**Floor-standing six-axis laser welding arm**

**Who and why**
- Integrators of welding cells need an arm that guides a 2 kW fibre laser along seams in sheet-metal parts, sold complete with its welding head.
- Some buyers will remove the laser and fit another welding tool.
- 300 arms a year.

**Performance**
- Payload 20 kg; reach 1,811 mm from the first axis to the wrist centre.
- Load moments on axes four, five and six: 44, 44 and 22 N m.
- Axis speeds, base to flange: 195, 175, 180, 360, 360 and 550°/s.
- Sweep about the base: at least 300°.
- Repeatability at the flange: ±0.1 mm.
- With the laser removed, room for a 30 mm hose pack straight through forearm and last joint.

**Welding head**
- Focus adjustable by hand by at least 5 mm either way.
- Senses the gap between head and work.
- Glass that spatter soils can be changed at the cell without realigning the beam.

**Safety**
- A power cut must not let the loaded arm fall.
- If control fails, the first three axes are stopped mechanically at the end of travel. Parts may be sacrificed.

**Fits to**
- Floor: four M16 anchors on a 364 mm square; foot within 600 × 600 mm.
- Work tables 800 mm high.
- Cabinet cables: size 16 B power plug, 40 contacts; M23 signal plug, 17 contacts.
- Fibre: water-cooled QBH plug, 15.47 mm, numerical aperture 0.1.
- Argon at 3 bar, water at 4 bar.

**Limits**
- Complete mass under 400 kg.
- 200 V three-phase; 1 kW mean draw.
- IP54, in welding fume and spatter.
- Two shifts a day.

---

## What 20 kg at 1,811 mm asks

The reach divides into 150 mm from J1 forward to J2, 790 mm of upper arm, and a forearm 835 mm long set 250 mm above J3: 150 + 790 + √(250² + 835²) = 1,811 mm.

At full stretch the payload loads J2 with 196 N × 1.66 m + 44 = 370 N m. I estimate 660 N m more from the links, so J2 holds about 1,030 N m. J3 holds 196 × 0.87 + 44 = 215 N m, plus about 150 from the links. One kilogram at the wrist costs J2 16 N m, so the far end must be light.

## Keeping a way open through the arm

| Choice | Taken | Alternative | Why it loses |
|---|---|---|---|
| J1 drive | hollow reducer, motor 120 mm off axis | motor on the axis | fills the 60 mm bore that the cables need |
| Upper arm | on one side | fork | its second leg must clear the J2 motor, 226 mm long |
| J4 axis | 250 mm above J3 | through J3 | J3's reducer and motor lie across the passage |
| J5, J6 motors | in the forearm | behind the elbow | nested shafts would fill the 50 mm passage; the motors here cost J3 only about 15 N m |
| Wrist | one beam | fork | a second leg and bearing add mass at full reach |
| Laser fibre | outside | through the flange | it must turn back into the head's top within 155 mm |

The pedestal is 375 mm high and puts J2 at 900 mm, just above the tables.

## Torque and speed, axis by axis

| Axis | Asked, N m | Motor × ratio × efficiency, N m | Motor at full speed, rpm |
|---|---|---|---|
| J1 | acceleration | 10 × 119.5 × 0.85 = 1,016 | 3,880 |
| J2 | 1,030 | 10 × 135.5 × 0.85 = 1,152 | 3,950 |
| J3 | 365 | 4 × 131 × 0.85 = 445 | 3,930 |
| J4 | 44 | 2.4 × 75 × 0.6 = 108 | 4,500 |
| J5 | 44 | 1.3 × 75 × 0.6 = 58 | 4,500 |
| J6 | 22 | 1.3 × 49.9 × 0.6 = 39 | 4,570 |

The large motors run to 4,000 rpm and the small ones to 5,000. The reducers limit J1 to 980 and J3 to 412 N m. With an estimated 210 kg m² outstretched, drive included, J1's peak of 2,450 N m reaches full speed in 210 × 3.4 / 2,450 = 0.29 s.

J1 to J3 use cycloidal reducers, whose own main bearings carry the links. J4 to J6 use hypoid sets: they turn the drive through a right angle, and J4's ring leaves room for a hollow spindle.

Fifteen M12 screws hold the arm to J2. At 3,000 N m peak each must resist 3,000 / (12 × 0.063 + 3 × 0.041) = 3.4 kN of slip; a 30 kN clamp at friction 0.15 gives 4.5 kN. The same peak puts about 8 MPa in the 200 × 200 × 8 mm column. So strength does not set this section.

## When control or power fails

J2's brake holds 20 × 135.5 = 2,710 N m, 2.6 times the load.

Under the turret hangs a soft S355 finger, 22 × 20 mm. It yields at 20 × 22² / 4 × 355 = 0.86 kN m, or 29 kN at 30 mm, against a hard steel dog in the base. J2 and J3 run into slugs of soft aluminium. Finger and slugs are replaced after a crash.

J1's finger is too weak. Outstretched at full speed, the arm brings 210 × 3.4² / 2 = 1,210 J, which would bend it by 1,210 / 860 = 1.4 rad, or 80°; 45 mm long and met at 30 mm, it slips off the dog at about 48°. A stronger finger must be worked out, with the motor still pushing, and dog, screws and turret checked for its greater force.

## The laser head

A beam of aperture 0.1 is 20 mm wide after the 100 mm collimator; the barrel's bore is 28 mm. A 200 mm lens focuses it 6 mm below the nozzle. A crank pin on the front dial moves that lens 7 mm each way.

Cover glasses sit in drawers above and below the lenses. Dowels fix the blocks, so changing a glass leaves the alignment alone. The copper nozzle, insulated by a ceramic ring, is the electrode that senses the gap.

## Materials and processes at 300 a year

Sand patterns suit this volume; die-casting tools for links this large do not.

| Pieces | Material | Process and what it asks |
|---|---|---|
| Pedestal | S235 | laser-cut and sawn, welded; top faced afterwards |
| Base | cast iron | sand casting; wall thickens upward to feed the foot |
| Turret | ductile iron | sand casting on its side; gear chamber cored, then bored |
| Upper arm, elbow, forearm, wrist castings | A356 | sand casting; drafted walls, cores in arm, elbow and forearm |
| Spur gears | 16MnCr5 | hobbed, case-hardened, bores ground |
| Spindle, J5 hub, cross shaft, tool flange | 42CrMo4 | turned from heat-treated bar |
| Sheet covers, guards, cable brackets | sheet steel, 5052 | laser-cut, bent where needed |
| Motor hood | ABS | vacuum-formed; 3° draft |
| Head blocks, drawers | 6061-T6 | milled |
| Lens mounts | brass C360 | turned, fine threads |
| Nozzle | copper | turned |
| Gaskets | NBR | laser-cut |

Motors with brakes and absolute encoders, reducers, hypoid and bevel gears, bearings, seals, lenses and the two cabinet sockets are bought.

## Cables that twist, hoses that loop

Motor wires rise through J1 loose over 480 mm: 170° / 0.48 m = 354° per metre. The wrist motors' bundle twists over 555 mm in J4: 360° per metre. Fibre, water, gas and sensor cable cross J1 in a free loop of 1,250 mm and follow the arm outside.

## Building and servicing it

1. Weld the pedestal. Join base, J1 reducer and turret, and hoist them on as one unit.
2. Fit the J2 drive, the J1 motor and the upper arm.
3. Build the elbow on the bench, shim its hypoid mesh, and hang it on the arm; then add the forearm, thread the harness through and fit, in the forearm's bay, the J6 motor with its gear case.
4. Build the wrist on the bench, where its two hypoid meshes can be reached, and bolt it on; then add the wrist body with the last joint.
5. Connect the harness and close the covers.
6. Assemble the head in clean air, mount it, and dress the hoses.

The encoder cells are changed from outside the rear plate.

## Check against the brief

| Target | Verdict |
|---|---|
| 20 kg, 1,811 mm | reach met; payload not yet shown at J2 and J3, where about 10% is in hand on estimated link masses: these must be summed from the model, hoses included, and the drives enlarged if the links come out too heavy; castings and bearings to be tested |
| Moments 44, 44, 22 N m | drives meet each singly; J5 missed continuously when J6 is also loaded |
| Axis speeds | met singly; J5 and J6 together missed |
| Sweep 300° | arm met, 340°; hose loop to be tested |
| ±0.1 mm | to be tested |
| 30 mm hose pack | room met, 50 − 13.5 = 36 mm beside the cables; twisting together to be tested |
| Focus ±5 mm | met, ±7 mm |
| Gap sensing | to be tested |
| Glass change | met, with the caution below |
| No fall at power cut | holding met: brakes give 2,710 N m at J2, 655 at J3, 225 at J4, 112 at J5 and 75 at J6; drop before they close to be tested |
| Mechanical stops | fitted; J1 missed, its finger slips off the dog; energy at J2 and J3 to be tested, and the slugs' force, up to 88 kN at J2, to be worked out for bearings and floor anchors |
| Floor, table, cabinet and fibre fits | met; anchors on 364 mm, foot 510 mm square, J2 100 mm above the tables, sockets with 40 and 17 contacts, 15.5 mm bore for the 15.47 mm plug |
| Argon and water supply | to be tested for leaks and flow |
| Under 400 kg | met by estimate, 333 kg |
| 200 V, 1 kW mean | voltage met; draw to be tested |
| IP54, two shifts | to be tested; J4's pinion bearings are estimated at 8,000 h at rated torque and 15 rpm of J4; lives of the other bearings and the gears still to be calculated |

Trade-offs, and what is still to be changed or settled:
- J6's reaction adds 22 × 64/56 = 25 N m to J5, making 69 against 57 rated. The 110 N m peak covers this only for short times. J5 needs a heavier motor of 69 / (75 × 0.6) = 1.53 N m, or 1.7 because the 0.6 is a guess, and its hypoid set must be checked for 69 N m continuously. J6's gear case stands only 2 mm behind the present motor, so J6's drive and the forearm's bay must reach further back.
- J6's drive also turns with J5. Both at full speed in the adding direction would need 57 × (60 + 80) = 8,000 rpm, so the controller must slow them: beside J5's 360°/s, J6 keeps 190°/s. Is that enough for the buyer?
- With the head on, its hoses limit J5 to −90/+60° and J6 to −50/+55°. The beam can then hang plumb only while the forearm slopes less than about 50°. Which seams this shuts out is to be settled with the buyer; if he needs them, the hoses must be rerouted.
- J6's bevel play of 0.02 mm at 42 mm radius becomes 0.13 mm at the focus, 273 mm from the axis. Can the buyer's seams take that? If not, the bevel pair must be shimmed closer.
- The flange has its own pattern, ten M4 on 57 mm, to leave the 50 mm bore. Other tools need an adapter.
- A drawer's slot stands open while the glass is out, so it must be covered; a roll of low-tack tape for this isn't among the parts yet and must be added.
- About 3 mm of iron remains behind the base's lowest middle plate screw, and the forearm casting may hold small voids. The first castings are to be sectioned.

The model that follows still has the 22 × 20 mm finger and the 1.3 N m motor at J5. The arm can't be released until both are replaced.

design.py (build123d, millimetres) builds the pieces and their assembly, and ends with product, the parts list, where each made piece names the folder of its shop programs. Its other words: bodies: what moves as one, the first standing still; joins: how the copies of a body hold; joints: a tree, each at 0 in the pose drawn; loops: pins that close a linkage; couples: gears, screws, belts and cables; order: each copy with the way it comes from, and how far; show: about six seconds of the product at work; stands: false if it is held, hung or bolted down; mounted: what a wall, door or bench holds; along: threaded on before the wire is fixed; yearly: how many are made in a year; spec: the ratings, loads, sizes and flows of such a product; drives: what moves each axis; tools: tool points with their payload; harnesses: wires and cables with their ends, holds and runs, cut to length; tolerances: datums, sizes and fits that matter, by piece. Part 1 of 6:

FILE: design.py
"""Six-axis laser welding arm, 20 kg and 1,811 mm, with hollow wrist, pedestal and fibre laser head."""

import cmath
from functools import cache
from math import acos, asin, atan2, cos, degrees, hypot, pi, radians, sin, tan
from typing import NamedTuple

from build123d import *


# ---------------------------------------------------------------- Standards and kinds of feature
# A face is named by the way it looks ("-Y"). A place on it is (y, z), (x, z) or (x, y); its level is the third coordinate.
# An outline is a list of corners (u, v) or (u, v, radius). A turned profile has corners (r, level); a negative radius is a chamfer.

PITCH = {2.5: 0.45, 3: 0.5, 4: 0.7, 5: 0.8, 6: 1, 8: 1.25, 10: 1.5, 12: 1.75, 16: 2, 20: 2.5}  # ISO 261
TAP_DRILL = {2.5: 2.05, 3: 2.5, 4: 3.3, 5: 4.2, 6: 5, 8: 6.8, 10: 8.5, 12: 10.2, 16: 14, 20: 17.5}
CLEARANCE = {2.5: 2.9, 3: 3.4, 4: 4.5, 5: 5.5, 6: 6.6, 8: 9, 10: 11, 12: 13.5, 16: 18}  # ISO 273
COUNTERBORE = {3: 6.5, 4: 8, 5: 10, 6: 11, 8: 15, 10: 18, 12: 20, 16: 32}
CAP_HEAD = {2.5: (4.5, 2), 3: (5.5, 2.5), 4: (7, 3), 5: (8.5, 4), 6: (10, 5), 8: (13, 6), 10: (16, 8), 12: (18, 10), 16: (24, 14)}  # ISO 4762: head, key
SUNK_HEAD = 2.24  # ISO 10642, times the thread
PRESSURE_ANGLE = 20
FIT = 0.02  # off the radius of a spigot
LEAD = -0.5  # lead-in chamfer
DRAFT = tan(radians(1.5))
STOCK = 3  # on cast faces that are machined
K_FACTOR = 0.38  # inner radius of one thickness
CORD, GROOVE_WIDTH, GROOVE_DEPTH = 1.5, 2, 1.15  # O-rings in faces
GASKET_T, GASKET_GAP = 1, 0.8  # flat rubber, free and squeezed
CENTRE = (0, 0)


class Holes(NamedTuple):
    """Like holes that enter a face at one level."""
    face: str
    level: float
    at: list
    d: float
    depth: float
    thread: float = 0
    thread_depth: float = 0
    sunk: float = 0
    sunk_d: float = 0
    cone: float = 0
    blind: bool = False
    reamed: bool = False
    pitch: float = 0
    point: float = 140


class Seat(NamedTuple):
    """A stepped bore: (diameter, level of its floor) for each step from the mouth on, with LEAD after those that fit."""
    face: str
    level: float
    at: tuple
    steps: list


class Flat(NamedTuple):
    """A milled face or pocket: its outline is cleared from top down to level."""
    face: str
    level: float
    top: float
    outline: list


class Groove(NamedTuple):
    """A groove in a face, for an O-ring of that bore."""
    face: str
    level: float
    at: tuple
    bore: float


class Block(NamedTuple):
    """A piece that is milled from the block."""
    outline: list
    bottom: float
    top: float
    seats: list
    holes: list
    flats: list = ()
    grooves: list = ()
    lead_ins: list = ()


class LeadIn(NamedTuple):
    """A chamfer on the edge of a Z face that lies at x and runs along y."""
    face: str
    level: float
    x: float
    size: float = 1


class Ticks(NamedTuple):
    """Lines engraved in the top face, at these angles and between two radii."""
    level: float
    radii: tuple
    angles: list
    width: float = 1
    depth: float = 0.3


class Gear(NamedTuple):
    module: float
    teeth: int
    start: float
    end: float
    backlash: float


class Sheet(NamedTuple):
    """A blank with its holes (u, v, d), slots (outlines) and bends (two points, degrees); what lies left of a bend's line folds."""
    t: float
    outline: list
    holes: list = ()
    slots: list = ()
    bends: list = ()
    base: tuple = CENTRE


def tapped(face, level, at, m, depth, through=False, **more):
    return Holes(face, level, at, TAP_DRILL[m], depth + (0 if through else 3 * PITCH[m]), m, depth, blind=not through, pitch=PITCH[m], **more)


def clear(face, level, at, m, depth, sunk=0, sunk_d=0, countersunk=False):
    return Holes(face, level, at, CLEARANCE[m], depth, sunk=sunk, sunk_d=sunk and (sunk_d or COUNTERBORE[m]), cone=countersunk * (SUNK_HEAD * m + 0.04))


def pinned(face, level, at, d, depth):
    return Holes(face, level, at, d, depth, blind=True, reamed=True)


def mating(holes):
    """The same holes in the piece that lies against this face."""
    return holes._replace(face="-+"[sign(holes.face) < 0] + holes.face[1])


def zero_mark(face, level, at, in_jig=False):
    """One of the two dots that stand side by side while their axis is at zero, for mastering"""
    return Holes(face, level, [at], 2.5, 1.5, blind=True, point=118 if in_jig else 140)


def interference(d):
    return 0.01 if d < 30 else 0.02


def seat_d(bearing):
    """The bore into which a bearing is pressed."""
    return bearing[1] - interference(bearing[1])


def journal_r(bearing):
    """The radius of the shaft onto which a bearing is pressed."""
    return (bearing[0] + interference(bearing[0])) / 2


def polar(r, angle, about=CENTRE):
    return about[0] + r * cos(radians(angle)), about[1] + r * sin(radians(angle))


def circle(r, count, first=0, about=CENTRE):
    return [polar(r, first + 360 * k / count, about) for k in range(count)]


def grid(us, vs):
    return [(u, v) for u in us for v in vs]


def rect(u0, u1, v0, v1, r=0):
    return [(u0, v0, r), (u1, v0, r), (u1, v1, r), (u0, v1, r)]


def disc(r, at=CENTRE):
    return rect(at[0] - r, at[0] + r, at[1] - r, at[1] + r, r)


def centred(size, r=0, at=CENTRE):
    return rect(at[0] - size[0] / 2, at[0] + size[0] / 2, at[1] - size[1] / 2, at[1] + size[1] / 2, r)


def octagon(half, r=0, about=CENTRE):
    return [(*p, r) for p in circle(half / cos(radians(22.5)), 8, 22.5, about)]


def hexagon(flats):
    return circle(flats / 2 / cos(radians(30)), 6)


def mirrored(half):
    """A whole outline from its right half, which runs upward."""
    return half + [(-c[0], *c[1:]) for c in half[::-1] if c[0]]


def inset(outline, by):
    """The outline moved inward."""
    spots, moved = [complex(*c[:2]) for c in outline], []
    hand = 1 if sum((p.conjugate() * q).imag for p, q in zip(spots, spots[1:] + spots[:1])) > 0 else -1
    for k, p in enumerate(spots):
        a, b = (q / abs(q) for q in (p - spots[k - 1], spots[(k + 1) % len(spots)] - p))
        q = p + 1j * hand * by * (a + b) / (1 + (b / a).real)
        r = outline[k][2] if len(outline[k]) > 2 else 0
        moved.append((q.real, q.imag, max(r - by * hand * (1 if (b / a).imag > 0 else -1), 0.3) if r > 0 else r))
    return moved


def bend_allowance(t, angle=90):
    return radians(abs(angle)) * (1 + K_FACTOR) * t


def bend_loss(t):
    """By how much a square bend's line lies inside the outer face of its flange."""
    return 2 * t - bend_allowance(t) / 2


def point(face, level, u=0, v=0):
    return {"X": (level, u, v), "Y": (u, level, v), "Z": (u, v, level)}[face[-1]]


def sign(face):
    return -1 if face[0] == "-" else 1


def on(face, level, at=CENTRE):
    """The place of a piece that stands on a face."""
    return Plane(point(face, level, *at), point(face, 0, 1, 0), point(face, sign(face))).location


def heads(holes, above=0):
    """The places of the screws in these holes."""
    return [on(holes.face, holes.level + sign(holes.face) * (above - holes.sunk), at) for at in holes.at]


def dowel_in(holes, depth):
    """The place of the dowel in the first of two holes."""
    return heads(holes, -depth)[0]


def diamond_in(holes, depth):
    """The place of the diamond pin in the second, free toward the first."""
    first, second = heads(holes, -depth)
    line = (second.inverse() * first).position
    return second * Rot(Z=degrees(atan2(line.Y, line.X)))


def lug_side(centre, side, way, r, level, top):
    """The place of a piece that stands on the drafted radial side of a lug, whose top looks along +y."""
    u, v = polar(1, side + 90 * way)
    return Plane(point("Y", level, *polar(DRAFT * (top - level), side + 90 * way, polar(r, side, centre))), z_dir=(u, DRAFT, v)).location


def lying_in(g):
    """The place of the O-ring in this groove."""
    return on(g.face, g.level - sign(g.face) * GROOVE_DEPTH / 2, g.at)


# ---------------------------------------------------------------- Axes and pose

PEDESTAL_HEIGHT = 375
SHOULDER = (150, 525)  # J2, forward of J1 and above the foot
UPPER_ARM = 790
ELBOW_RISE = 250
FOREARM = 835
WRIST_LENGTH = 100
SPACER_END, SPACER_WEDGE, BEAM_OFFSET = 78, 15, 77
POSE = {"J1": 29, "J2": -1, "J3": 16, "J4": 3, "J5": -29, "J6": 4.5}
# Ranges of the bare arm from the zero pose: upper arm upright, forearm level, wrist beam on top. J1, J2 and J3 have hard stops just beyond theirs.
RANGE = {"J1": (-170, 170), "J2": (-100, 160), "J3": (-200, 80), "J4": (-200, 200), "J5": (-180, 180), "J6": (-450, 450)}
OVERTRAVEL = 1

BASE = Pos(0, 0, PEDESTAL_HEIGHT)
TURRET = BASE * Rot(0, 0, POSE["J1"])
ARM = TURRET * Pos(SHOULDER[0], 0, SHOULDER[1]) * Rot(0, POSE["J2"], 0)
ELBOW = ARM * Pos(0, 0, UPPER_ARM) * Rot(0, POSE["J3"], 0)
FORE = ELBOW * Pos(0, 0, ELBOW_RISE) * Rot(POSE["J4"], 0, 0)
WRIST = FORE * Pos(FOREARM, 0, 0) * Rot(0, 0, POSE["J5"])
FLANGE = WRIST * Rot(POSE["J6"], 0, 0)
HEAD = FLANGE * Pos(WRIST_LENGTH + SPACER_END, 0, 0) * Rot(0, -SPACER_WEDGE, 0) * Pos(BEAM_OFFSET, 0, 0)

# ---------------------------------------------------------------- Reducers and motors


class Reducer(NamedTuple):
    """A two-stage cycloidal reducer. Its output face is z = 0, its input toward +z. Sizes are radii or levels."""
    bore: float
    carrier: float
    body: float
    flange: tuple  # radius, from, to
    plates: tuple  # output plate, each disc, back plate
    pins: tuple  # count, circle, radius
    throw: float
    cranks: tuple  # circle, first angle, journal, eccentric
    sun: float
    output: Holes
    case: Holes

    @property
    def back(self):
        return self.plates[0] + 2 * self.plates[1] + 1.4

    @property
    def length(self):
        return self.back + self.plates[2]

    @property
    def crank_places(self):
        return circle(self.cranks[0], 3, self.cranks[1])

    @property
    def ratio(self):
        return 1 + self.pins[0] * (self.cranks[0] - self.sun) / self.sun


def groups(r, first, spread):
    return [polar(r, first + third + a) for third in (0, 120, 240) for a in spread]


def about(at, places):
    return [(at[0] + u, at[1] + v) for u, v in places]


PLANET_WIDTH = 8
J1_MOTOR_ANGLE = 100
J1_CASE_RING = [at for k, at in enumerate(circle(233 / 2, 16, J1_MOTOR_ANGLE)) if k % 8]  # size 100C: 14 holes for M10, in two rows of seven
J1_REDUCER = Reducer(35.5, 96, 108, (126, 3, 60), (22, 9.6, 13.4), (50, 100, 3), 1.1, (70, 60, 9, 16), 41,
                     tapped("-Z", 0, groups(80, 0, (-24, 0, 24)), 12, 16), clear("-Z", 3, J1_CASE_RING, 10, 57, sunk=11, sunk_d=16.6))
J2_REDUCER = Reducer(16, 80, 93, (110.5, 32, 58), (28, 11.1, 14.4), (40, 85, 3), 1.2, (48, -95, 10, 16), 11,
                     tapped("-Z", 0, groups(63, -35, (-30, -10, 10, 30)) + groups(41, -35, (0,)), 12, 21), clear("+Z", 58, circle(102, 16, 11.25), 8, 26))
J3_REDUCER = Reducer(12, 56, 68, (79.5, 28, 52), (22, 8.1, 10.4), (40, 62, 2), 0.9, (34, 90, 7, 11), 8,
                     tapped("-Z", 0, groups(38, 30, (-30, 0, 30)), 10, 16), clear("+Z", 52, circle(74, 16, 11.25), 6, 24))


class Motor(NamedTuple):
    """A housed servo motor. Its face is z = 0, its shaft points to -z and its sockets lie on +x."""
    side: float
    pilot: float
    bolts: tuple  # circle, thread, flange thickness
    lengths: tuple  # stator, brake, encoder
    rotor: float
    shaft: tuple  # diameter, shoulder, end, key, thread in its end
    box: tuple  # height, half width, level of the sockets, way they face, offset

    @property
    def holes(self):
        return circle(self.bolts[0] / 2, 4, 45)

    @property
    def o_ring(self):
        return self.pilot + 4

    @property
    def sockets(self):
        return [(self.side / 2 + self.box[0] / 2 + 1, self.box[4] + v * self.box[1] / 2, self.box[2]) for v in (-1, 1)]


MAIN_MOTOR = Motor(130, 110, (145, 8, 12), (135, 53, 38), 72, (19, 10, 32, 6, 6), (30, 29, 150, -1, 0))
ELBOW_MOTOR = Motor(90, 80, (100, 6, 9), (110, 38, 30), 50, (14, 8, 26, 5, 5), (24, 23, 52, 1, 0))
ROLL_MOTOR = Motor(80, 70, (90, 5, 8), (85, 34, 26), 44, (14, 6, 30, 5, 5), (24, 23, 98, -1, 0))
WRIST_MOTOR = Motor(60, 50, (70, 4, 6), (64, 25, 17), 32, (9, 9, 24, 3, 4), (19, 17, 28, 1, -3.5))
PILOT_HEIGHT = 3

# Bearings and seals as (bore, outside, width)
LIP, SEAL_PRESS = 0.5, 0.1  # how far a seal's lip stands into its shaft, and its rim into its seat
SUN_BEARING = (80, 100, 10)  # 6816
TUBE_SEAL = (68, 90, 7)
SPINDLE_BEARING, TAIL_BEARING = (90, 115, 13), (60, 85, 13)  # 71818, 71912
SPINDLE_SEAL, TAIL_SEAL = (90, 110, 12), (60, 75, 8)
ROLL_PINION_BEARING, ROLL_PINION_SEAL = (25, 47, 15), (22, 50, 7)  # tapered rollers 32005: 8,000 h at rated torque and 15 rpm of J4
ROLL_CUP_WIDTH, ROLL_RACE, ROLL_CONTACT = 11.5, 18.4, 16  # of its outer ring: width, least radius of the raceway, and its angle
WRIST_PINION_BEARING, THRUST_COLLAR = (10, 19, 21.5), (22.4, 7.5)  # needles and thrust rollers RAXZ 510
NOSE_BEARING = (17, 25, 20)  # needles NK 17/20, which run on the hardened pinion
DRIVE_BEARING, DRIVE_SEAL = (8, 16, 5), (11, 17, 4)  # 688
CROSS_BEARING = (15, 35, 11)  # 7202 B
J5_BEARING, J6_BEARING = (90, 106, 8), (70, 86, 8)  # crossed rollers RA9008, RA7008
J5_SEAL, J6_SEAL, J6_REAR_SEAL = (95, 102, 4), (75, 83, 4), (54, 60, 4)
WARM_FIT = 0.05
SHIM, GROUND_SHIM = 0.5, 1  # set each mesh: bought rings are chosen to suit, and made ones ground to suit

# ---------------------------------------------------------------- Base

J1_FACE = 240
BASE_SIDE, BASE_FOOT, BASE_REAR = 343, 19, -170
BASE_BOLTS = grid((-155, 155), (-155, 155))
BASE_PROFILE = [(0, -STOCK), (260, -STOCK), (260, BASE_FOOT), (183, BASE_FOOT, 8), (153, 235, 10), (100, 235, 3), (99, J1_FACE + 5), (0, J1_FACE + 5)]
BASE_SQUARE = rect(-BASE_SIDE / 2, BASE_SIDE / 2, -BASE_SIDE / 2, BASE_SIDE / 2, 8)
BASE_BOX = [(-STOCK, [(-175.5, -98, 8), (-100, -151), (-100, 151), (-175.5, 98, 8)]), (199, [(-171.8, -94, 8), (-56, -145), (-56, 145), (-171.8, 94, 8)]),
            (204, [(-169, -90, 8), (-56, -140), (-56, 140), (-169, 90, 8)])]
BASE_MOUTH_R, BASE_ROOF_R = 158, 128  # the wall thickens upward, so that the foot is fed through it as it freezes
BASE_ROOM = [(0, -STOCK), (BASE_MOUTH_R, -STOCK), (BASE_ROOF_R, 208, 16), (26, 208), (26, 250), (0, 250)]
BASE_WINDOW = rect(-72, 72, 36, 176, 10)
J1_STOP_CIRCLE, J1_STOP_ANGLE = 137, 45
J1_DOG_FLOOR, BASE_PAD_TOP = 219, 237
J1_DOG = Block(mirrored([(36, 0, 1), (36, 18, 1), (9, 18, 4.2), (9, 35, 2)]), 128, 150, [], [clear("+Y", 18, grid((-25, 25), (139,)), 10, 18, sunk=11, sunk_d=17)])
J1_DOG_PLACE = BASE * Rot(Z=J1_STOP_ANGLE + 180) * on("+X", 0, (0, J1_DOG_FLOOR))


def swung(angle, places):
    """Places given as (sideways, outward) along the radius at that angle."""
    return [(*polar(u, angle + 90, polar(r, angle)), *rest) for u, r, *rest in places]


J1_DOG_POCKET = Flat("+Z", J1_DOG_FLOOR, 236, swung(J1_STOP_ANGLE + 180, rect(-36.05, 36.05, 119, 172, 8.5)))  # its walls take the blow
J1_DOG_SCREWS = tapped("+Z", J1_DOG_FLOOR, swung(J1_STOP_ANGLE + 180, J1_DOG.holes[0].at), 10, 15.5)
BASE_PAD = [(*polar(129, -26), 3), (*polar(151, -26), 3), (151 / cos(radians(26)), 0, 140), (*polar(151, 26), 3), (*polar(129, 26), 3), (129 / cos(radians(26)), 0, 118)]
BASE_PAD_FACE, BASE_MARK = Flat("+Z", BASE_PAD_TOP, BASE_PAD_TOP + STOCK + 1, rect(108, 162, -78, 78, 11)), zero_mark("+Z", BASE_PAD_TOP, (134, 0))
BASE_DOWELS = pinned("-Z", 0, [(155, -120), (-155, 120)], 12, 13)
BASE_FLATS = [Flat("-Z", 0, -STOCK, disc(300)), Flat("+Z", J1_FACE, J1_FACE + 5, disc(104)), Flat("-X", BASE_REAR, -180, rect(-180, 180, -5, 210))]
TUBE_SEAT = Seat("+Z", J1_FACE, CENTRE, [(96, 234, LEAD), (60, 206)])
TUBE_SCREWS = tapped("+Z", 234, circle(41, 3), 4, 9)
BASE_HOLES = clear("+Z", BASE_FOOT, BASE_BOLTS, 16, BASE_FOOT, sunk=3, sunk_d=31)
J1_OUTPUT_HOLES = clear("-Z", 208, J1_REDUCER.output.at, 12, J1_FACE - 208, sunk=2)
PLATE_SCREWS = tapped("-X", BASE_REAR, grid((-80, 0, 80), (28, 190)) + grid((-80, 80), (109,)), 5, 10)
BASE_DRAIN = Flat("-Z", 0.8, 0, rect(-10, 10, 140, 186, 9))  # lets condensation out
BASE_EARTH_HOLE = tapped("-Z", J1_OUTPUT_HOLES.level, [(-80, 0)], 6, 14, sunk=1.5, sunk_d=32)

# ---------------------------------------------------------------- Turret

TURRET_UNDER, TURRET_TOP, TURRET_DECK, TURRET_R = 300, 358, 353, 138
TURRET_SLAB = [(-230, 298.8), (0, 294.5), (230, 298.8), (230, 353.7), (0, TURRET_TOP), (-230, 353.7)]
TURRET_PAD = [(-102, 0), (128, 0), (124, 116, 20), (54, 136, 10), (50, 222, 20), (-94, 222, 20)]
TURRET_TAIL = [(-178, 322, 5), (-100, 312), (-100, 351), (-178, 350, 5)]
SHOULDER_R, SHOULDER_FACE, CHEEK_SLOPE = 125, -80, 32
SHOULDER_KNEE = SHOULDER[1] - SHOULDER_R * tan(radians(CHEEK_SLOPE / 2))
TURRET_WALL = [(-56, 330), (60, 296), (199, 296), (199, SHOULDER_KNEE - (SHOULDER[0] + SHOULDER_R - 199) / tan(radians(CHEEK_SLOPE)), 30),
               (SHOULDER[0] + SHOULDER_R, SHOULDER_KNEE, SHOULDER_R), *disc(SHOULDER_R, SHOULDER)[2:], (SHOULDER[0] - SHOULDER_R, 480, 12), (-44, 430, 12)]
TURRET_RECESS = [(-22, 368, 6), (62, 368, 6), (62, 388, 6), (6, 440, 6), (-16, 420, 6)]
CABLE_WELL, CABLE_WELL_SIDE = [(-70, 320), (52, 320), (52, 428, 20), (14, 500), (-70, 500)], -46
J2_FACE = -88
# The buffers of J2 and J3 are slugs of soft aluminium (diameter, length), which a run-away crushes and which are then replaced.
# J2: 44 to 88 kN over 14 mm take 880 J; J3: 18 to 31 kN over 8 mm take 190 J.
J2_BUFFER, J3_BUFFER, BUFFER_STUD = (22, 32), (14, 22), 10
BUFFER_HOLE = tapped("+Z", 0, [CENTRE], 6, BUFFER_STUD + 2, point=118)
J2_STOP_CIRCLE, J2_STOP_LEVEL, J2_STOP_HALF = 130, -98, 10  # of the buffers, and half the angle of the arm's lug between them
J2_LUG_R, J2_LUG_CIRCLE, J2_LUG_TOP = 20, 140, -112
J2_STOP_REACH = J2_STOP_HALF + degrees(asin((J2_BUFFER[1] + J2_LUG_R + 1.5) / J2_LUG_CIRCLE)) + OVERTRAVEL
J2_STOP_LUGS = [polar(J2_LUG_CIRCLE, 90 - stop + way * J2_STOP_REACH, SHOULDER) for stop, way in zip(RANGE["J2"], (1, -1))]
CENTRE_GEAR, J1_PINION = Gear(2, 92, 312, 326, 0.08), Gear(2, 28, -42, -26, 0.08)
J1_MOTOR_AT = polar(CENTRE_GEAR.module * (CENTRE_GEAR.teeth + J1_PINION.teeth) / 2, J1_MOTOR_ANGLE)
TURRET_FLATS = [Flat("-Z", TURRET_UNDER, 290, rect(-140, 205, -140, 225)),
                Flat("+Z", TURRET_DECK, 360, [(-155, -72, 11), (-64, -72, 11), (-64, -29), (9, -29, 11), (9, 30), (66, 30, 11), (66, 236, 11), (-155, 236, 11)]),
                Flat("+Z", 348, 354, rect(-194, -140, -92, 60, 11))]
GEAR_CHAMBER = Seat("-Z", TURRET_UNDER, CENTRE, [(216, 307, LEAD), (202, 328), (SUN_BEARING[1], 340, LEAD), (TUBE_SEAL[1], 348, LEAD), (80, 359)])
J1_MOTOR_SEAT = Seat("+Z", TURRET_DECK, J1_MOTOR_AT, [(MAIN_MOTOR.pilot, TURRET_DECK - 4, LEAD), (66, 309)])
J2_SEAT = Seat("+Y", 0, SHOULDER, [(223, J2_FACE + J2_REDUCER.flange[1]), (2 * J2_REDUCER.body, SHOULDER_FACE - 1, LEAD)])
GEAR_CHAMBER_CORE = [(0, 290), (97, 290), (97, 325, 4), (32, 325), (32, 362), (0, 362)]
J1_CASE_SCREWS = tapped("-Z", TURRET_UNDER, J1_REDUCER.case.at, 10, 22)
# The case's screw holes also match half a turn round, so a spring pin (ISO 8752) between the rows sets its zero mark to the turret.
SPRING_PIN, J1_PIN_AT = (8, 24), [polar(hypot(*J1_CASE_RING[0]), J1_MOTOR_ANGLE + 180)]
CASE_PIN_HOLE, TURRET_PIN_HOLE = Holes("+Z", J1_REDUCER.flange[2], J1_PIN_AT, SPRING_PIN[0], 12, blind=True), Holes("-Z", TURRET_UNDER, J1_PIN_AT, SPRING_PIN[0], 14, blind=True)
LEDGE_SCREWS = tapped("+Z", TURRET_TOP, [polar(117, a) for a in (-92, -81)], 10, 27.5, sunk=9, sunk_d=18)  # for the user's equipment
J1_MOTOR_SCREWS = tapped("+Z", TURRET_DECK, about(J1_MOTOR_AT, MAIN_MOTOR.holes), 8, 15)
J2_CASE_SCREWS = tapped("+Y", J2_SEAT.steps[0][1], about(SHOULDER, J2_REDUCER.case.at), 8, 17)
J1_STOP = Block(mirrored([(11, -61, 2), (11, -16, 4.2), (34, -16, 2), (34, 0, 1)]), J1_STOP_CIRCLE - 10, J1_STOP_CIRCLE + 10, [],
                [clear("-Y", -16, grid((-24, 24), (J1_STOP_CIRCLE,)), 10, 16)])
J1_STOP_PLACE = TURRET * Rot(Z=J1_STOP_ANGLE) * on("+X", 0, (0, TURRET_UNDER))
J1_STOP_SCREWS = tapped("-Z", TURRET_UNDER, swung(J1_STOP_ANGLE, J1_STOP.holes[0].at), 10, 17)
J1_CASE_GROOVE, J1_MOTOR_GROOVE = Groove("-Z", TURRET_UNDER, CENTRE, 2 * J1_REDUCER.body), Groove("+Z", TURRET_DECK, J1_MOTOR_AT, MAIN_MOTOR.o_ring)
J1_PLUG_HOLES = tapped("+Z", TURRET_DECK, [(-72, 34), (56, 68)], 10, 25, through=True)  # grease in and out
HOOD_POSTS = tapped("+Z", TURRET_DECK, [(42, 42), (-52, 204), (26, 204)], 8, 14)
WAIST_BRACKET_SCREWS = tapped("+Z", TURRET_DECK, [(-80, 0), (-60, 0)], 6, 11)
SLEEVE_BRACKET_SCREWS = tapped("+Z", TURRET_DECK, [(-94, -34), (-78, -34)], 6, 12)
TAIL_SCREWS = tapped("+Z", 348, circle(8, 2, 45, (-160, 12)), 6, 11)
SIDE_BRACKET_SCREWS = tapped("+Z", TURRET_DECK, [(-28, 206), (-12, 206)], 6, 11)
LABEL_PLATE_SCREWS = tapped("+Y", 0, [polar(118.5, a, SHOULDER) for a in (174, 186)], 5, 10)
EYE_BOLT_HOLE = tapped("+Z", TAIL_SCREWS.level, [(-156, -24)], 10, 19.5)
# The robot is hoisted by the M16 eye on its shoulder (700 kg) with J2 at 12 and J3 at 80 degrees: its centre of gravity then hangs 190 below that eye,
# and the sling passes behind the elbow. The small eye on the tail only takes a steadying line.
LIFTING_BOSS, LIFTING_BOSS_SIDE = [(u + SHOULDER[0], *rest) for u, *rest in mirrored([(36, 640), (23, 682, 4)])], -46
LIFTING_EYE_HOLE = tapped("+Z", 682, [(SHOULDER[0], LIFTING_BOSS_SIDE / 2)], 16, 33, sunk=3, sunk_d=36)
CASE_MARK, TURRET_MARK = zero_mark("+X", J1_REDUCER.flange[0], (0, 7)), zero_mark("-Y", SHOULDER_FACE, polar(117, 0, SHOULDER), in_jig=True)

# ---------------------------------------------------------------- Upper arm

ARM_INSIDE, ARM_PARTING, ARM_OUTSIDE = -122, -140, -222
# level, half width, half width of the outer face, outer face, depth of the bevel
ARM_ROWS = [(0, 124, 106, -182, 18), (76, 112, 92, -188, 20), (102, 106, 74, -207, 26), (225, 80, 58, ARM_OUTSIDE, 20),
            (700, 80, 58, ARM_OUTSIDE, 20), (738, 80, 52, ARM_OUTSIDE, 26), (UPPER_ARM, 78, 62, -214, 16)]
ARM_HUB_R, ARM_NECK_R, J3_FACE = 119, 63, -64
HUB_FLOOR, NECK_FLOOR = -114, -85
HUB_POCKET = [(-95, -95, 95), (95, -95, 95), (95, 75, 18), (-95, 75, 18)]
NECK_POCKET_R = 49
HUB_PLUGS = [polar(63, a) for a in (-27, 211)]
ARM_ROOM = rect(-62, 62, -205, -138, 18), 150, 722
ARM_THROATS = [(rect(-42, 42, -170, -138, 10), 60, 160), (rect(-24, 24, -190, -146, 10), 712, 760)]
ARM_FLATS = [Flat("+Y", J2_FACE + 3, J2_FACE + 7, disc(125)), Flat("+Y", J3_FACE + 3, J3_FACE + 7, disc(70, (0, UPPER_ARM)))]
ARM_PILOTS = [Seat("+Y", J2_FACE + 3, CENTRE, [(2 * J2_REDUCER.carrier, J2_FACE, LEAD)]), Seat("+Y", J3_FACE + 3, (0, UPPER_ARM), [(2 * J3_REDUCER.carrier, J3_FACE, LEAD)])]
CAP_SEAT = Seat("-Y", ARM_OUTSIDE, (0, UPPER_ARM), [(118, -209)])
J2_OUTPUT_HOLES = clear("-Y", HUB_FLOOR, [(u, -v) for u, v in J2_REDUCER.output.at], 12, J2_FACE - HUB_FLOOR, sunk=1, sunk_d=21)
J3_OUTPUT_HOLES = clear("-Y", NECK_FLOOR, [(u, UPPER_ARM - v) for u, v in J3_REDUCER.output.at], 10, J3_FACE - NECK_FLOOR, sunk=1, sunk_d=19)
HUB_PLUG_HOLES = tapped("-Y", -127, HUB_PLUGS, 10, 12, sunk=1, sunk_d=18)._replace(depth=40)
COVER_SCREWS = tapped("-Y", ARM_OUTSIDE, grid((-45, 45), (212, 613)), 8, 19, through=True)
CAP_SCREWS = tapped("-Y", -209, circle(54, 3, -90, (0, UPPER_ARM)), 4, 8)
ARM_EARTH_HOLE = tapped("-Y", ARM_OUTSIDE, [(0, 345)], 6, 11)
HUB_LUG_SIDES = [90 - J2_STOP_HALF, 90 + J2_STOP_HALF]
HUB_LUG, HUB_LUG_TOP = [(*polar(r, HUB_LUG_SIDES[k]), 4) for r, k in ((100, 0), (148, 0), (148, 1), (100, 1))], -85.5
J3_STOP_AT, J3_POST_D, J3_STOP_LEVEL = (94, 52), 32, -71  # the elbow's stop post meets a buffer on each side of a lug on the arm's inside
J3_STOP_REACH = degrees(asin((J3_POST_D / 2 + J3_BUFFER[1] + 0.5) / hypot(*J3_STOP_AT)))
J3_STOP_CIRCLE = hypot(*J3_STOP_AT) * cos(radians(J3_STOP_REACH))
J3_LUG_SIDES = [degrees(atan2(*J3_STOP_AT[::-1])) - stop + way * (J3_STOP_REACH + OVERTRAVEL) for stop, way in zip(RANGE["J3"], (1, -1))]
J3_LUG, J3_LUG_TOP = [(*polar(r, J3_LUG_SIDES[k], (0, UPPER_ARM)), 4) for r, k in ((58, 0), (122, 0), (122, 1), (58, 1))], -62
J2_BUFFER_PLACES = [lug_side(CENTRE, side, way, J2_STOP_CIRCLE, J2_STOP_LEVEL, HUB_LUG_TOP) for side, way in zip(HUB_LUG_SIDES, (-1, 1))]
J3_BUFFER_PLACES = [lug_side((0, UPPER_ARM), side, way, J3_STOP_CIRCLE, J3_STOP_LEVEL, J3_LUG_TOP) for side, way in zip(J3_LUG_SIDES, (-1, 1))]
HUB_REBATE = mirrored([(150, -150), (150, 60), (108, 34, 6), (108, -108, 107.9)])
ARM_MARKS = [zero_mark("+X", ARM_HUB_R - 5.5, (-90, 0), in_jig=True), zero_mark("-X", -ARM_NECK_R - 0.5, (-66, UPPER_ARM), in_jig=True)]

# ---------------------------------------------------------------- Elbow housing

J4_AT = (0, ELBOW_RISE)
BARREL_REAR, BARREL_FRONT, WEB_FACE, ELBOW_FACE = 93, 234, -46, -58
BARREL_ROWS = [(BARREL_REAR - 5, 90), (186, 88), (226, 72), (BARREL_FRONT + 4, 63)]  # level, half width
ELBOW_WEB = [(-104, -104, 104), (84, -104, 40), (224, 84, 16), (224, 200), (94, 200), (94, 114, 10), (-62, 114, 12), (-104, 66, 50)]
ELBOW_LOBE = [(-20, -90), (62, -146, 40), (124, -128, 40), (124, -60, 8), (60, -20)]
ELBOW_PAD = [(40, -18, 6), (122, 2, 8), (104, 84, 12), (30, 70, 6)]
ELBOW_EYES = [(139, 17), (-44, 102), (107, 164)]
ROLL_AT, ROLL_FACE, ROLL_FLANGE, ROLL_CARTRIDGE_D = (160, 44), 95, 112, 53  # the J4 pinion
ROLL_BOSS = [(114, ROLL_FACE - 5, 4), (206, ROLL_FACE - 5, 4), (206, 116, 4), (194, 124, 6), (192, 225), (128, 225), (126, 124, 6), (114, 116, 4)]
BARREL_ROOM = [(0, BARREL_REAR - 6), (75, BARREL_REAR - 6), (75, 190), (66, 201), (50, 201), (50, BARREL_FRONT + 6), (0, BARREL_FRONT + 6)]
WEB_ROOM, ROLL_CORE = (rect(114, 208, 102, 186, 8), -35, -10), [(0, 112), (21, 112, 6), (21, 172), (15, 178), (15, 205), (0, 205)]
ELBOW_FLATS = [Flat("-X", BARREL_REAR, BARREL_REAR - 6, rect(-100, 100, 152, 350)), Flat("+X", BARREL_FRONT, BARREL_FRONT + 6, disc(80, J4_AT)),
               Flat("-Z", ROLL_FACE, ROLL_FACE - 7, rect(100, 220, 2, 104, 11)), Flat("+Z", 112, 116, rect(-80, 10, -36, 12, 7)),
               Flat("+Y", 87.5, 92, rect(106, 154, 196, 262, 7)), Flat("+Y", -12, 0.5, rect(110, 240, -160, 88, 11))]
J3_SEAT = Seat("+Y", 0, CENTRE, [(161, J3_FACE + J3_REDUCER.flange[1]), (2 * J3_REDUCER.body, ELBOW_FACE - 1, LEAD)])
BARREL_SEATS = [Seat("-X", BARREL_REAR, J4_AT, [(156, BARREL_REAR + 8, LEAD)]), Seat("-X", 201, J4_AT, [(SPINDLE_BEARING[1] - WARM_FIT, 218, LEAD), (106, 222)]),
                Seat("+X", BARREL_FRONT, J4_AT, [(SPINDLE_SEAL[1], 221, LEAD)])]
ROLL_SEAT = Seat("-Z", ROLL_FACE, ROLL_AT, [(ROLL_MOTOR.pilot, ROLL_FLANGE + GROUND_SHIM, LEAD), (ROLL_CARTRIDGE_D, 180, LEAD), (36, 212)])
ROLL_MOTOR_GROOVE, REAR_COVER_GROOVE = Groove("-Z", ROLL_FACE, ROLL_AT, ROLL_MOTOR.o_ring), Groove("-X", BARREL_REAR, J4_AT, BARREL_SEATS[0].steps[0][0])
J3_CASE_SCREWS = tapped("+Y", J3_SEAT.steps[0][1], J3_REDUCER.case.at, 6, 14)
ROLL_MOTOR_SCREWS = tapped("-Z", ROLL_FACE, about(ROLL_AT, ROLL_MOTOR.holes), 5, 13)
ROLL_CARTRIDGE_SCREWS = tapped("-Z", ROLL_FLANGE + GROUND_SHIM, circle(30.8, 4, 45, ROLL_AT), 4, 11.5)
REAR_COVER_SCREWS = tapped("-X", BARREL_REAR, circle(87, 8, 22.5, J4_AT), 5, 11)
J3_POST_FLOOR, J3_POST_TOP = -20, -79
J3_POST_SEAT = Seat("-Y", WEB_FACE - 6, J3_STOP_AT, [(J3_POST_D, J3_POST_FLOOR, LEAD)])  # its wall takes the blow
J3_STOP_HOLE = tapped("-Y", J3_POST_FLOOR, [J3_STOP_AT], 8, -J3_POST_FLOOR, through=True)
J3_POST_LENGTH = J3_POST_FLOOR - J3_POST_TOP
J3_POST_HOLE = clear("+Z", J3_POST_LENGTH, [CENTRE], 8, J3_POST_LENGTH, sunk=9, sunk_d=14)
J3_POST_PROFILE = [(0, 0), (J3_POST_D / 2 - FIT, 0, -1), (J3_POST_D / 2 - FIT, J3_POST_LENGTH, -1), (0, J3_POST_LENGTH)]
ELBOW_VENT_HOLE = tapped("-Y", WEB_FACE - 6, [(108, 13)], 6, 11, sunk=1, sunk_d=12)
ELBOW_EYE_HOLES = tapped("-Y", WEB_FACE - 6, ELBOW_EYES, 6, 8)
LOBE_HOLES = tapped("-Y", -26, [(101, -90), (111, -100)], 5, 7)
ELBOW_MARK, BARREL_MARK = zero_mark("-Y", ELBOW_FACE, (-74, 0)), zero_mark("+X", BARREL_FRONT, (-22, ELBOW_RISE - 60.5))
OIL_PLUG_HOLE = tapped("+Y", 90, [(166, 272)], 10, 22, through=True, sunk=3, sunk_d=18)
ELBOW_BRACKET_SCREWS = tapped("-Y", WEB_FACE, [(183, 70), (183, 90)], 6, 12)
BARREL_BRACKET_SCREWS = tapped("+Y", 87.5, [(122, 228), (138, 228)], 6, 8.6)._replace(depth=10.6)
GUARD_SCREWS = tapped("+Y", 0, [(104, -12), (104, 12)], 5, 11)
SHELF_SCREWS = tapped("+Z", 112, [(-50, -18), (-10, -18)], 6, 12)

# ---------------------------------------------------------------- Forearm

FOREARM_ROOT, FOREARM_END, BAY_RIM = 236, 635, 80
# level, half width, top, half width of the top, upper crease, lower crease, half width of the bottom, bottom
FOREARM_ROWS = [(FOREARM_ROOT - STOCK, 58, 55, 25, 24, -25, 25, -58), (280, 57, 56, 27, 24, -23, 25, -57), (335, 56, 78, 42, 62, -21, 24, -55),
                (375, 56, 99, 42, 84, -20, 24, -54), (425, 56, 108, 42, 94, -18, 24, -52), (FOREARM_END + STOCK, 56, 108, 42, 94, -11, 22, -46)]
FOREARM_WALL, LID_WALL = 5.5, 3.5
FOREARM_MOUTH = [(615, -60), (660, -60), (660, 15), (615, 15, 21)]
LID_SPAN = (350, 590)
BAY_OPENING = rect(362, 579, -44.5, 44.5, 8)
BAY_FRONT = rect(-41, 44, 33, 99, 6)
SIDE_WINDOW, SIDE_SEAT = rect(510, 578, 6, 42, 6), rect(495, 594, -7, 54, 5)
GEAR_CASE_SPAN, GEAR_CASE_SIDE = (486, 516), 43
PASSAGE_D, LINER_D = 50, 54
FOREARM_FLATS = [Flat("-X", FOREARM_ROOT, FOREARM_ROOT - 6, disc(70)), Flat("+X", FOREARM_END, FOREARM_END + 6, rect(-60, 60, 10, 112)),
                 Flat("+Z", BAY_RIM, 112, rect(*LID_SPAN, -72, 72)), Flat("-Y", -53.5, -58, SIDE_SEAT),
                 Flat("+Z", 33, BAY_RIM, rect(GEAR_CASE_SPAN[0] - 12, GEAR_CASE_SPAN[1] + 12, 20, GEAR_CASE_SIDE, 9)),
                 Flat("+Z", 33, BAY_RIM, rect(GEAR_CASE_SPAN[0] - 12, GEAR_CASE_SPAN[1] + 24, -45, -22, 9))]
FOREARM_SEATS = [Seat("-X", FOREARM_ROOT, CENTRE, [(60, 241, LEAD), (LINER_D + 0.1, 264)]), Seat("+X", FOREARM_END, CENTRE, [(LINER_D + 0.1, 600)])]
FOREARM_SCREWS = tapped("-X", FOREARM_ROOT, circle(38.5, 10, 18), 6, 15)
WRIST_SCREWS = tapped("+X", FOREARM_END, grid((-49.5, 49.5), (24, 62, 86)), 5, 14)
WRIST_PINS = grid((-49.5, 49.5), (42,))
FOREARM_DOWELS = Holes("+X", FOREARM_END, WRIST_PINS, 4, 7, blind=True, reamed=True)
LID_SCREWS = tapped("+Z", BAY_RIM, grid((378, 446, 514, 582), (-50, 50)), 4, 9)
SIDE_SCREWS = tapped("-Y", -53.5, grid((502, 587), (0, 47)), 4, 9, through=True)
GEAR_CASE_HOLES = clear("+Y", 56, [(494, 43), (508, 43), (508, 65)], 5, 13, sunk=6)
PULL_DOWEL, PULL_THREAD = (6, 20), tapped("-Z", 0, [CENTRE], 4, 6)  # ISO 8735, drawn out from outside by an M4 screw
GEAR_CASE_PIN_HOLES = Holes("+Y", 56, [(493, 65), (509, 54)], PULL_DOWEL[0], 13, reamed=True)  # reamed with the gear case once the drive shaft turns freely
LID_HOLES = clear("+Z", BAY_RIM + 4, LID_SCREWS.at, 4, 4)
LID_RELIEF = Flat("-Z", 96, BAY_RIM, rect(498, 530, -44.5, -30, 6))  # takes the screw boss back from the gear case
FOREARM_MARK = zero_mark("-Z", -58, (FOREARM_ROOT + 5, -21), in_jig=True)
LID_SCALLOPS, LID_SCALLOP_D = [(x, 1.03 * y) for x, y in LID_SCREWS.at], 11

# ---------------------------------------------------------------- Wrist castings

J5_AT = (FOREARM, 0)
BEAM_ROOT, BEAM_FLANGE, BEAM_UNDER, BEAM_PARTING, BEAM_TOP, J5_HOUSING_R = 643, 669, 55, 62, 108, 76
BEAM_PLAN = [(660, -43), (790, -44), (790, 44), (660, 43)]
BEAM_GUSSET = [(660, 17), (676, 17), (730, BEAM_UNDER - STOCK), (730, 58), (660, 58)]
BEAM_POCKET = rect(670.5, 748, -26, 26, 6)  # between the two ribs
WRIST_COVER = Pos(FOREARM, 0, 97) * Rot(0, 10, 0)
SHAFT_HEIGHT, SHAFT_OFFSET = 86, 27
J5_SHAFT_AT, J6_SHAFT_AT = (SHAFT_OFFSET, SHAFT_HEIGHT), (-SHAFT_OFFSET, SHAFT_HEIGHT)
J5_MOTOR_AT, J6_MOTOR_AT = (12, 66), (-12, 66)
CARTRIDGE_SPAN, CARTRIDGE_D = (666, 776.5), NOSE_BEARING[1]
J5_CLAMP_FACE, NIP = 67, 0.2  # a clamp stands off its housing by the nip, so that it bears on the bearing
SPUR_POCKET = Flat("-X", CARTRIDGE_SPAN[0], BEAM_ROOT, [(-44, 69, 17), (-2, 69), (-2, 52, 13), (26, 52, 12), (44, 72, 17), (44, 103, 17), (-44, 103, 17)])
BEAM_FLATS = [Flat("-X", BEAM_ROOT, BEAM_ROOT - 6, rect(-60, 60, 10, 112)), Flat("-Z", BEAM_UNDER, 48, rect(732, 930, -90, 90)), SPUR_POCKET,
              Flat("+Y", 42, 46, rect(703, 745, 44, 112, 5)),
              *[Flat(face, sign(face) * 44, sign(face) * 58, rect(BEAM_FLANGE - 1, BEAM_FLANGE + 16, 4, 118, 5)) for face in ("+Y", "-Y")]]
BEAM_SEATS = [Seat("+Z", 112, J5_AT, [(128, J5_CLAMP_FACE - NIP), (J5_BEARING[1], J5_CLAMP_FACE - J5_BEARING[2], LEAD), (J5_SEAL[1], BEAM_UNDER - 1)]), Seat("-X", BEAM_ROOT, CENTRE, [(56, 700)]),
              *[Seat("-X", CARTRIDGE_SPAN[0], at, [(21, 790)]) for at in (J5_SHAFT_AT, J6_SHAFT_AT)]]
BEAM_DOWELS = Holes("-X", BEAM_ROOT, WRIST_PINS, 4, 7, blind=True, reamed=True)
WRIST_HOLES = clear("-X", BEAM_ROOT, WRIST_SCREWS.at, 5, BEAM_FLANGE - 1 - BEAM_ROOT)
J5_CLAMP_SCREWS = tapped("+Z", J5_CLAMP_FACE - NIP, circle(57.5, 10, 0, J5_AT), 3, 7.5)
WRIST_COVER_SCREWS = tapped("+Z", 0, circle(70, 6), 4, 8)
BEAM_BRACKET_SCREWS = tapped("+Y", 42, [(716, 66), (732, 66)], 6, 11)
TIE_HOLES = [tapped("-Y", -44, [(742, 64)], 6, 9.5, sunk=1.5, sunk_d=19), tapped("-Y", -56.5, [(655, 74)], 6, 9, sunk=1.2, sunk_d=19)]
CARTRIDGE_THREADS = Holes("-X", CARTRIDGE_SPAN[0], [J5_SHAFT_AT, J6_SHAFT_AT], CARTRIDGE_D, 21, CARTRIDGE_D + 1, 18, blind=True, pitch=1)
CARTRIDGE_BORES = pinned("-X", CARTRIDGE_SPAN[0], CARTRIDGE_THREADS.at, CARTRIDGE_D, CARTRIDGE_SPAN[1] - CARTRIDGE_SPAN[0])

WRIST_PLUG_HOLE = tapped("+Y", J5_HOUSING_R, [(FOREARM, 82)], 10, 13, through=True, sunk=3, sunk_d=18)
HUB_MARK_FRAME = Rot(Z=-42)
DRUM_MARK, DRUM_MARK_FRAME = zero_mark("+X", J5_HOUSING_R - 0.2, (0, 72), in_jig=True), Pos(*J5_AT) * HUB_MARK_FRAME

BODY_R, BODY_UNDER, BODY_TOP, BODY_REAR, BODY_FRONT, J6_HOUSING_R = 63, 28, 48, 36, 65, 55
BODY_FLATS = [Flat("+Z", BODY_TOP, BODY_TOP + 6, rect(-66, 76, -66, 66)), Flat("+X", BODY_FRONT, BODY_FRONT + 6, rect(-60, 60, -60, 55))]
BODY_SEATS = [Seat("+Z", BODY_TOP, CENTRE, [(100, 33, LEAD)]), Seat("+X", BODY_FRONT, CENTRE, [(88, 40, LEAD), (J6_REAR_SEAL[1], 24)])]
BODY_HOLES = clear("-Z", BODY_UNDER, [polar(56, a) for a in (75, 100, 140, 180, 220, 260, 285)], 5, BODY_TOP - BODY_UNDER, sunk=0.7)
J6_RETAINER_SCREWS = tapped("+X", BODY_FRONT, [polar(48.5, a) for a in range(-240, 61, 30)], 4, 10)

# ---------------------------------------------------------------- Main drives

WAIST_BUSH_LEVEL, WAIST_BORE, WAIST_BUNDLE_AT, WAIST_BUNDLE_D = GEAR_CHAMBER.steps[3][1], GEAR_CHAMBER.steps[4][0], -4, 22
TUBE_GROOVE, TUBE_TOP = (243, 245.8), WAIST_BUSH_LEVEL - 1.5
TUBE_PROFILE = [(30, 234, -1), (48 - FIT, 234, LEAD), (48 - FIT, 239, LEAD), (35.4, 239), (35.4, TUBE_GROOVE[0]), (34, TUBE_GROOVE[0]), (34, TUBE_GROOVE[1]), (35.4, TUBE_GROOVE[1]),
                (35.4, 249, LEAD), (34, 249), (34, TUBE_TOP, -1), (30, TUBE_TOP, 2)]
TUBE_HOLES = clear("+Z", 239, TUBE_SCREWS.at, 4, 5, countersunk=True)
SUN_LOW, SUN_HIGH = J1_FACE + J1_REDUCER.length - SUN_BEARING[2], GEAR_CHAMBER.steps[2][1] - SUN_BEARING[2] - 0.2
SUN_SCREWS = tapped("+Z", CENTRE_GEAR.start, circle(51, 6), 5, 6, through=True)
CENTRE_GEAR_BORE = 86
CENTRE_GEAR_HOLES = clear("+Z", CENTRE_GEAR.end, SUN_SCREWS.at, 5, CENTRE_GEAR.end - CENTRE_GEAR.start, sunk=7.5)
MOTOR_FACE = 25  # of J2 and J3


def tip(g):
    return g.module * (g.teeth + 2) / 2


def slit_ring(r, x, gap=0.4):
    """Round a circle from one side of a slit along +x to the other."""
    return [(x + r, gap), (x + r, r, r - gap), (x - r, r, r), (x - r, -r, r), (x + r, -r, r - gap), (x + r, -gap)]


def buffer_profile(d, length):
    r = BUFFER_HOLE.thread / 2
    return [(0, -BUFFER_STUD), (r, -BUFFER_STUD, -0.6), (r, -2), (r - 0.7, -2), (r - 0.7, 0), (d / 2, 0, LEAD), (d / 2, length, LEAD), (0, length)]


# The bush closes the cable tube's mouth and turns with the turret, whose bore shuts its slit; putty fills the gaps between the wires.
WAIST_BUSH = Sheet(TURRET_DECK - WAIST_BUSH_LEVEL, slit_ring(WAIST_BORE / 2 + 0.2, 0) + slit_ring(WAIST_BUNDLE_D / 2, WAIST_BUNDLE_AT)[::-1])
CENTRE_GEAR_PROFILE = rect(CENTRE_GEAR_BORE / 2, tip(CENTRE_GEAR), CENTRE_GEAR.start, CENTRE_GEAR.end, LEAD)
J1_PINION_PROFILE = [(9.5, -32.4, LEAD), (16, -32.4), (16, J1_PINION.start, LEAD), (tip(J1_PINION), J1_PINION.start, LEAD), (tip(J1_PINION), J1_PINION.end, LEAD),
                     (19, J1_PINION.end, 1), (19, -10, LEAD), (9.5, -10, LEAD)]
J2_FLANGE_PROFILE = [(26, -11, LEAD), (J2_REDUCER.body, -11), (J2_REDUCER.body, -30, LEAD), (110, -30, LEAD), (110, 8, -1), (88, 8, 2), (88, MOTOR_FACE, -1),
                     (MAIN_MOTOR.pilot / 2, MOTOR_FACE, LEAD), (MAIN_MOTOR.pilot / 2, MOTOR_FACE - 4), (26, MOTOR_FACE - 4, LEAD)]
J2_FLANGE_HOLES = [clear("+Z", 8, J2_REDUCER.case.at, 8, 38, sunk=9, sunk_d=14), tapped("+Z", MOTOR_FACE, MAIN_MOTOR.holes, 8, 16),
                   tapped("+Z", MOTOR_FACE, circle(77, 2, 90), 10, 12, through=True)._replace(depth=36)]
J2_FLANGE_GROOVES = [Groove("+Z", MOTOR_FACE, CENTRE, MAIN_MOTOR.o_ring), Groove("-Z", -30, CENTRE, 2 * J2_REDUCER.body)]
J3_FLANGE_PROFILE = [(18, -4, LEAD), (63, -4), (63, -12, LEAD), (80.5 - FIT, -12, LEAD), (80.5 - FIT, 10, -1), (62, 10, 2), (62, MOTOR_FACE, -1),
                     (ELBOW_MOTOR.pilot / 2, MOTOR_FACE, LEAD), (ELBOW_MOTOR.pilot / 2, MOTOR_FACE - 4), (18, MOTOR_FACE - 4, LEAD)]
J3_FLANGE_HOLES = [clear("+Z", 10, J3_REDUCER.case.at, 6, 22, sunk=8), tapped("+Z", MOTOR_FACE, ELBOW_MOTOR.holes, 6, 13),
                   tapped("+Z", MOTOR_FACE, circle(53.5, 2, 90), 6, 11)._replace(depth=30)]
J3_FLANGE_GROOVES = [Groove("+Z", MOTOR_FACE, CENTRE, ELBOW_MOTOR.o_ring), Groove("-Z", -12, CENTRE, 133)]

# ---------------------------------------------------------------- J4 drive


class Hypoid(NamedTuple):
    """The ring of a high-ratio hypoid set: profile, level and radii of its teeth, their number."""
    profile: list
    face: float
    radii: tuple
    teeth: int
    offset: float  # of the pinion; the teeth are involutes of this circle
    hand: int


class Worm(NamedTuple):
    """The single thread of a hypoid pinion: root radius, levels, hand, and the angle of its crest at the start."""
    ring: Hypoid
    root: float
    start: float
    end: float
    hand: int
    crest: float

    @property
    def lead(self):
        return self.hand * 2 * pi * self.ring.offset / self.ring.teeth


WORM_HEIGHT, GAP_DEPTH = 2, 2.2
WORM_WIDTHS, GAP_WIDTHS = (0.68, 0.24), (0.77, 0.33)  # in pitches: at the thread's root and tip, at the gap's mouth and floor
J4_RING_BACK = 188 - GROUND_SHIM
J4_RING = Hypoid([(46, J4_RING_BACK), (46, 180), (50, 176), (50, 171.2), (72, 171.2), (72, 184), (69, J4_RING_BACK)], 171.2, (50, 72), 75, ROLL_AT[1], 1)
J4_WORM = Worm(J4_RING, 11, 190, 226, 1, 24)
J4_RING_SCREWS = tapped("+Z", J4_RING_BACK, circle(55.5, 10), 5, 8)
J4_RING_SHIM = Sheet(GROUND_SHIM, disc(62), [(0, 0, 92.4), *[(*at, CLEARANCE[5]) for at in J4_RING_SCREWS.at]])
SPINDLE_SEAT, TAIL_SEAT = 205, 100  # where the two bearings begin; the shim preloads them by 0.07, of which the warm housing takes 0.04
SPINDLE_R, TAIL_R, ROLL_SEAT_R, ROLL_R = journal_r(SPINDLE_BEARING), journal_r(TAIL_BEARING), seat_d(ROLL_PINION_BEARING) / 2, journal_r(ROLL_PINION_BEARING)
SPINDLE_END, BUSH_FLOOR, BUSH_SEAT_R = 86, 98, 27
SPINDLE_BUSH = [(PASSAGE_D / 2, SPINDLE_END - 6, 3.5), (29.5, SPINDLE_END - 6, -0.3), (29.5, SPINDLE_END), (BUSH_SEAT_R + 0.04, SPINDLE_END), (BUSH_SEAT_R + 0.04, BUSH_FLOOR - 0.3, LEAD),
                (PASSAGE_D / 2, BUSH_FLOOR - 0.3)]
SPINDLE_PROFILE = [(PASSAGE_D / 2, BUSH_FLOOR, LEAD), (BUSH_SEAT_R, BUSH_FLOOR), (BUSH_SEAT_R, SPINDLE_END, LEAD),
                   (TAIL_R, SPINDLE_END, -1), (TAIL_R, 113), (32.5, 113, LEAD), (32.5, 184), (46 - FIT, 184, LEAD), (46 - FIT, 188), (62, 188, LEAD), (62, 199, LEAD),
                   (49, 199), (49, SPINDLE_SEAT, LEAD), (SPINDLE_R, SPINDLE_SEAT), (SPINDLE_R, FOREARM_ROOT, -1), (30 - FIT, FOREARM_ROOT), (30 - FIT, 240, LEAD), (PASSAGE_D / 2, 240, -1)]
SPINDLE_HOLES = [clear("+Z", FOREARM_ROOT, FOREARM_SCREWS.at, 6, FOREARM_ROOT - 184), clear("+Z", 199, J4_RING_SCREWS.at, 5, 11, sunk=6.5)]
REAR_COVER_FACE, REAR_COVER_OUTLINE = 86, octagon(88, 14)
REAR_COVER_BOSSES = [(78 - FIT, BARREL_REAR + 6), (49, 112)]
REAR_COVER_SEAT = Seat("+Z", 112, CENTRE, [(TAIL_BEARING[1] - WARM_FIT, TAIL_SEAT - SHIM, LEAD), (TAIL_SEAL[1], 89, LEAD), (63, REAR_COVER_FACE - 1)])
REAR_COVER_HOLES = clear("-Z", REAR_COVER_FACE, about((0, -ELBOW_RISE), REAR_COVER_SCREWS.at), 5, BARREL_REAR - REAR_COVER_FACE, countersunk=True)
ROLL_BEARINGS, ROLL_MOUTH, ROLL_GROOVE = (132, 165), 103, (155, 155 + GROOVE_WIDTH)
ROLL_SHOULDERS, ROLL_SPIGOT_R, ROLL_GROOVE_R = (ROLL_BEARINGS[0] + ROLL_PINION_BEARING[2], ROLL_BEARINGS[1]), ROLL_CARTRIDGE_D / 2 - FIT, ROLL_CARTRIDGE_D / 2 - 1.2
ROLL_BEARING_PLACES, ROLL_SEAL_FLOOR = (on("-Z", ROLL_SHOULDERS[0]), on("+Z", ROLL_SHOULDERS[1])), ROLL_MOUTH + ROLL_PINION_SEAL[2]  # back to back, preloaded by the locknut
ROLL_CARTRIDGE_PROFILE = [(ROLL_PINION_SEAL[1] / 2, ROLL_MOUTH, LEAD), (34.8, ROLL_MOUTH, LEAD), (34.8, ROLL_FLANGE, LEAD), (ROLL_SPIGOT_R, ROLL_FLANGE), (ROLL_SPIGOT_R, ROLL_GROOVE[0]),
                          (ROLL_GROOVE_R, ROLL_GROOVE[0]), (ROLL_GROOVE_R, ROLL_GROOVE[1]), (ROLL_SPIGOT_R, ROLL_GROOVE[1]), (ROLL_SPIGOT_R, 178, LEAD), (ROLL_SEAT_R, 178, LEAD),
                          (ROLL_SEAT_R, ROLL_SHOULDERS[1]), (20.5, ROLL_SHOULDERS[1]), (20.5, ROLL_SHOULDERS[0]), (ROLL_SEAT_R, ROLL_SHOULDERS[0]),
                          (ROLL_SEAT_R, ROLL_SEAL_FLOOR, LEAD), (ROLL_PINION_SEAL[1] / 2, ROLL_SEAL_FLOOR)]
ROLL_CARTRIDGE_HOLES = clear("-Z", ROLL_MOUTH, [(x - ROLL_AT[0], y - ROLL_AT[1]) for x, y in ROLL_CARTRIDGE_SCREWS.at], 4, ROLL_FLANGE - ROLL_MOUTH)
ROLL_SHIM = Sheet(GROUND_SHIM, disc(34.7), [(0, 0, ROLL_CARTRIDGE_D + 0.4), *[(*at, CLEARANCE[4]) for at in ROLL_CARTRIDGE_HOLES.at]])
ROLL_PINION_PROFILE = [(7, 103), (ROLL_PINION_SEAL[0] / 2, 103, -1), (ROLL_PINION_SEAL[0] / 2, 122.5), (12.5, 124), (12.5, ROLL_BEARINGS[0]), (ROLL_R, ROLL_BEARINGS[0] + 0.3), (ROLL_R, 180),
                       (15, 180), (15, 186), (10.5, J4_WORM.start), (0, J4_WORM.start), (0, 127), (7, 127)]
LINER_SPAN, LINER_WINDOW = (242, 614), Flat("+Z", 20, LINER_D / 2 + 1, rect(274, 326, -11, 11, 7))  # passes one motor plug at a time
# The boot closes that window, and its tunnel presses the wrist motors' bundle onto the liner.
BOOT_SPAN, BOOT_HALF, BOOT_WALL, BOOT_BORE, BOOT_TIES = (267, 339), 17, 2.5, 13.5, (272, 333)
BOOT_AXIS = (LINER_D + BOOT_BORE) / 2

# ---------------------------------------------------------------- J5 and J6 drives

J5_PINION, J5_WHEEL = Gear(1, 20, -24.3, -14, 0.05), Gear(1, 30, 649.7, 658, 0.05)
J6_PINION, J6_WHEEL = Gear(1, 25, -24.3, -13, 0.05), Gear(1, 25, 500, 510, 0.05)
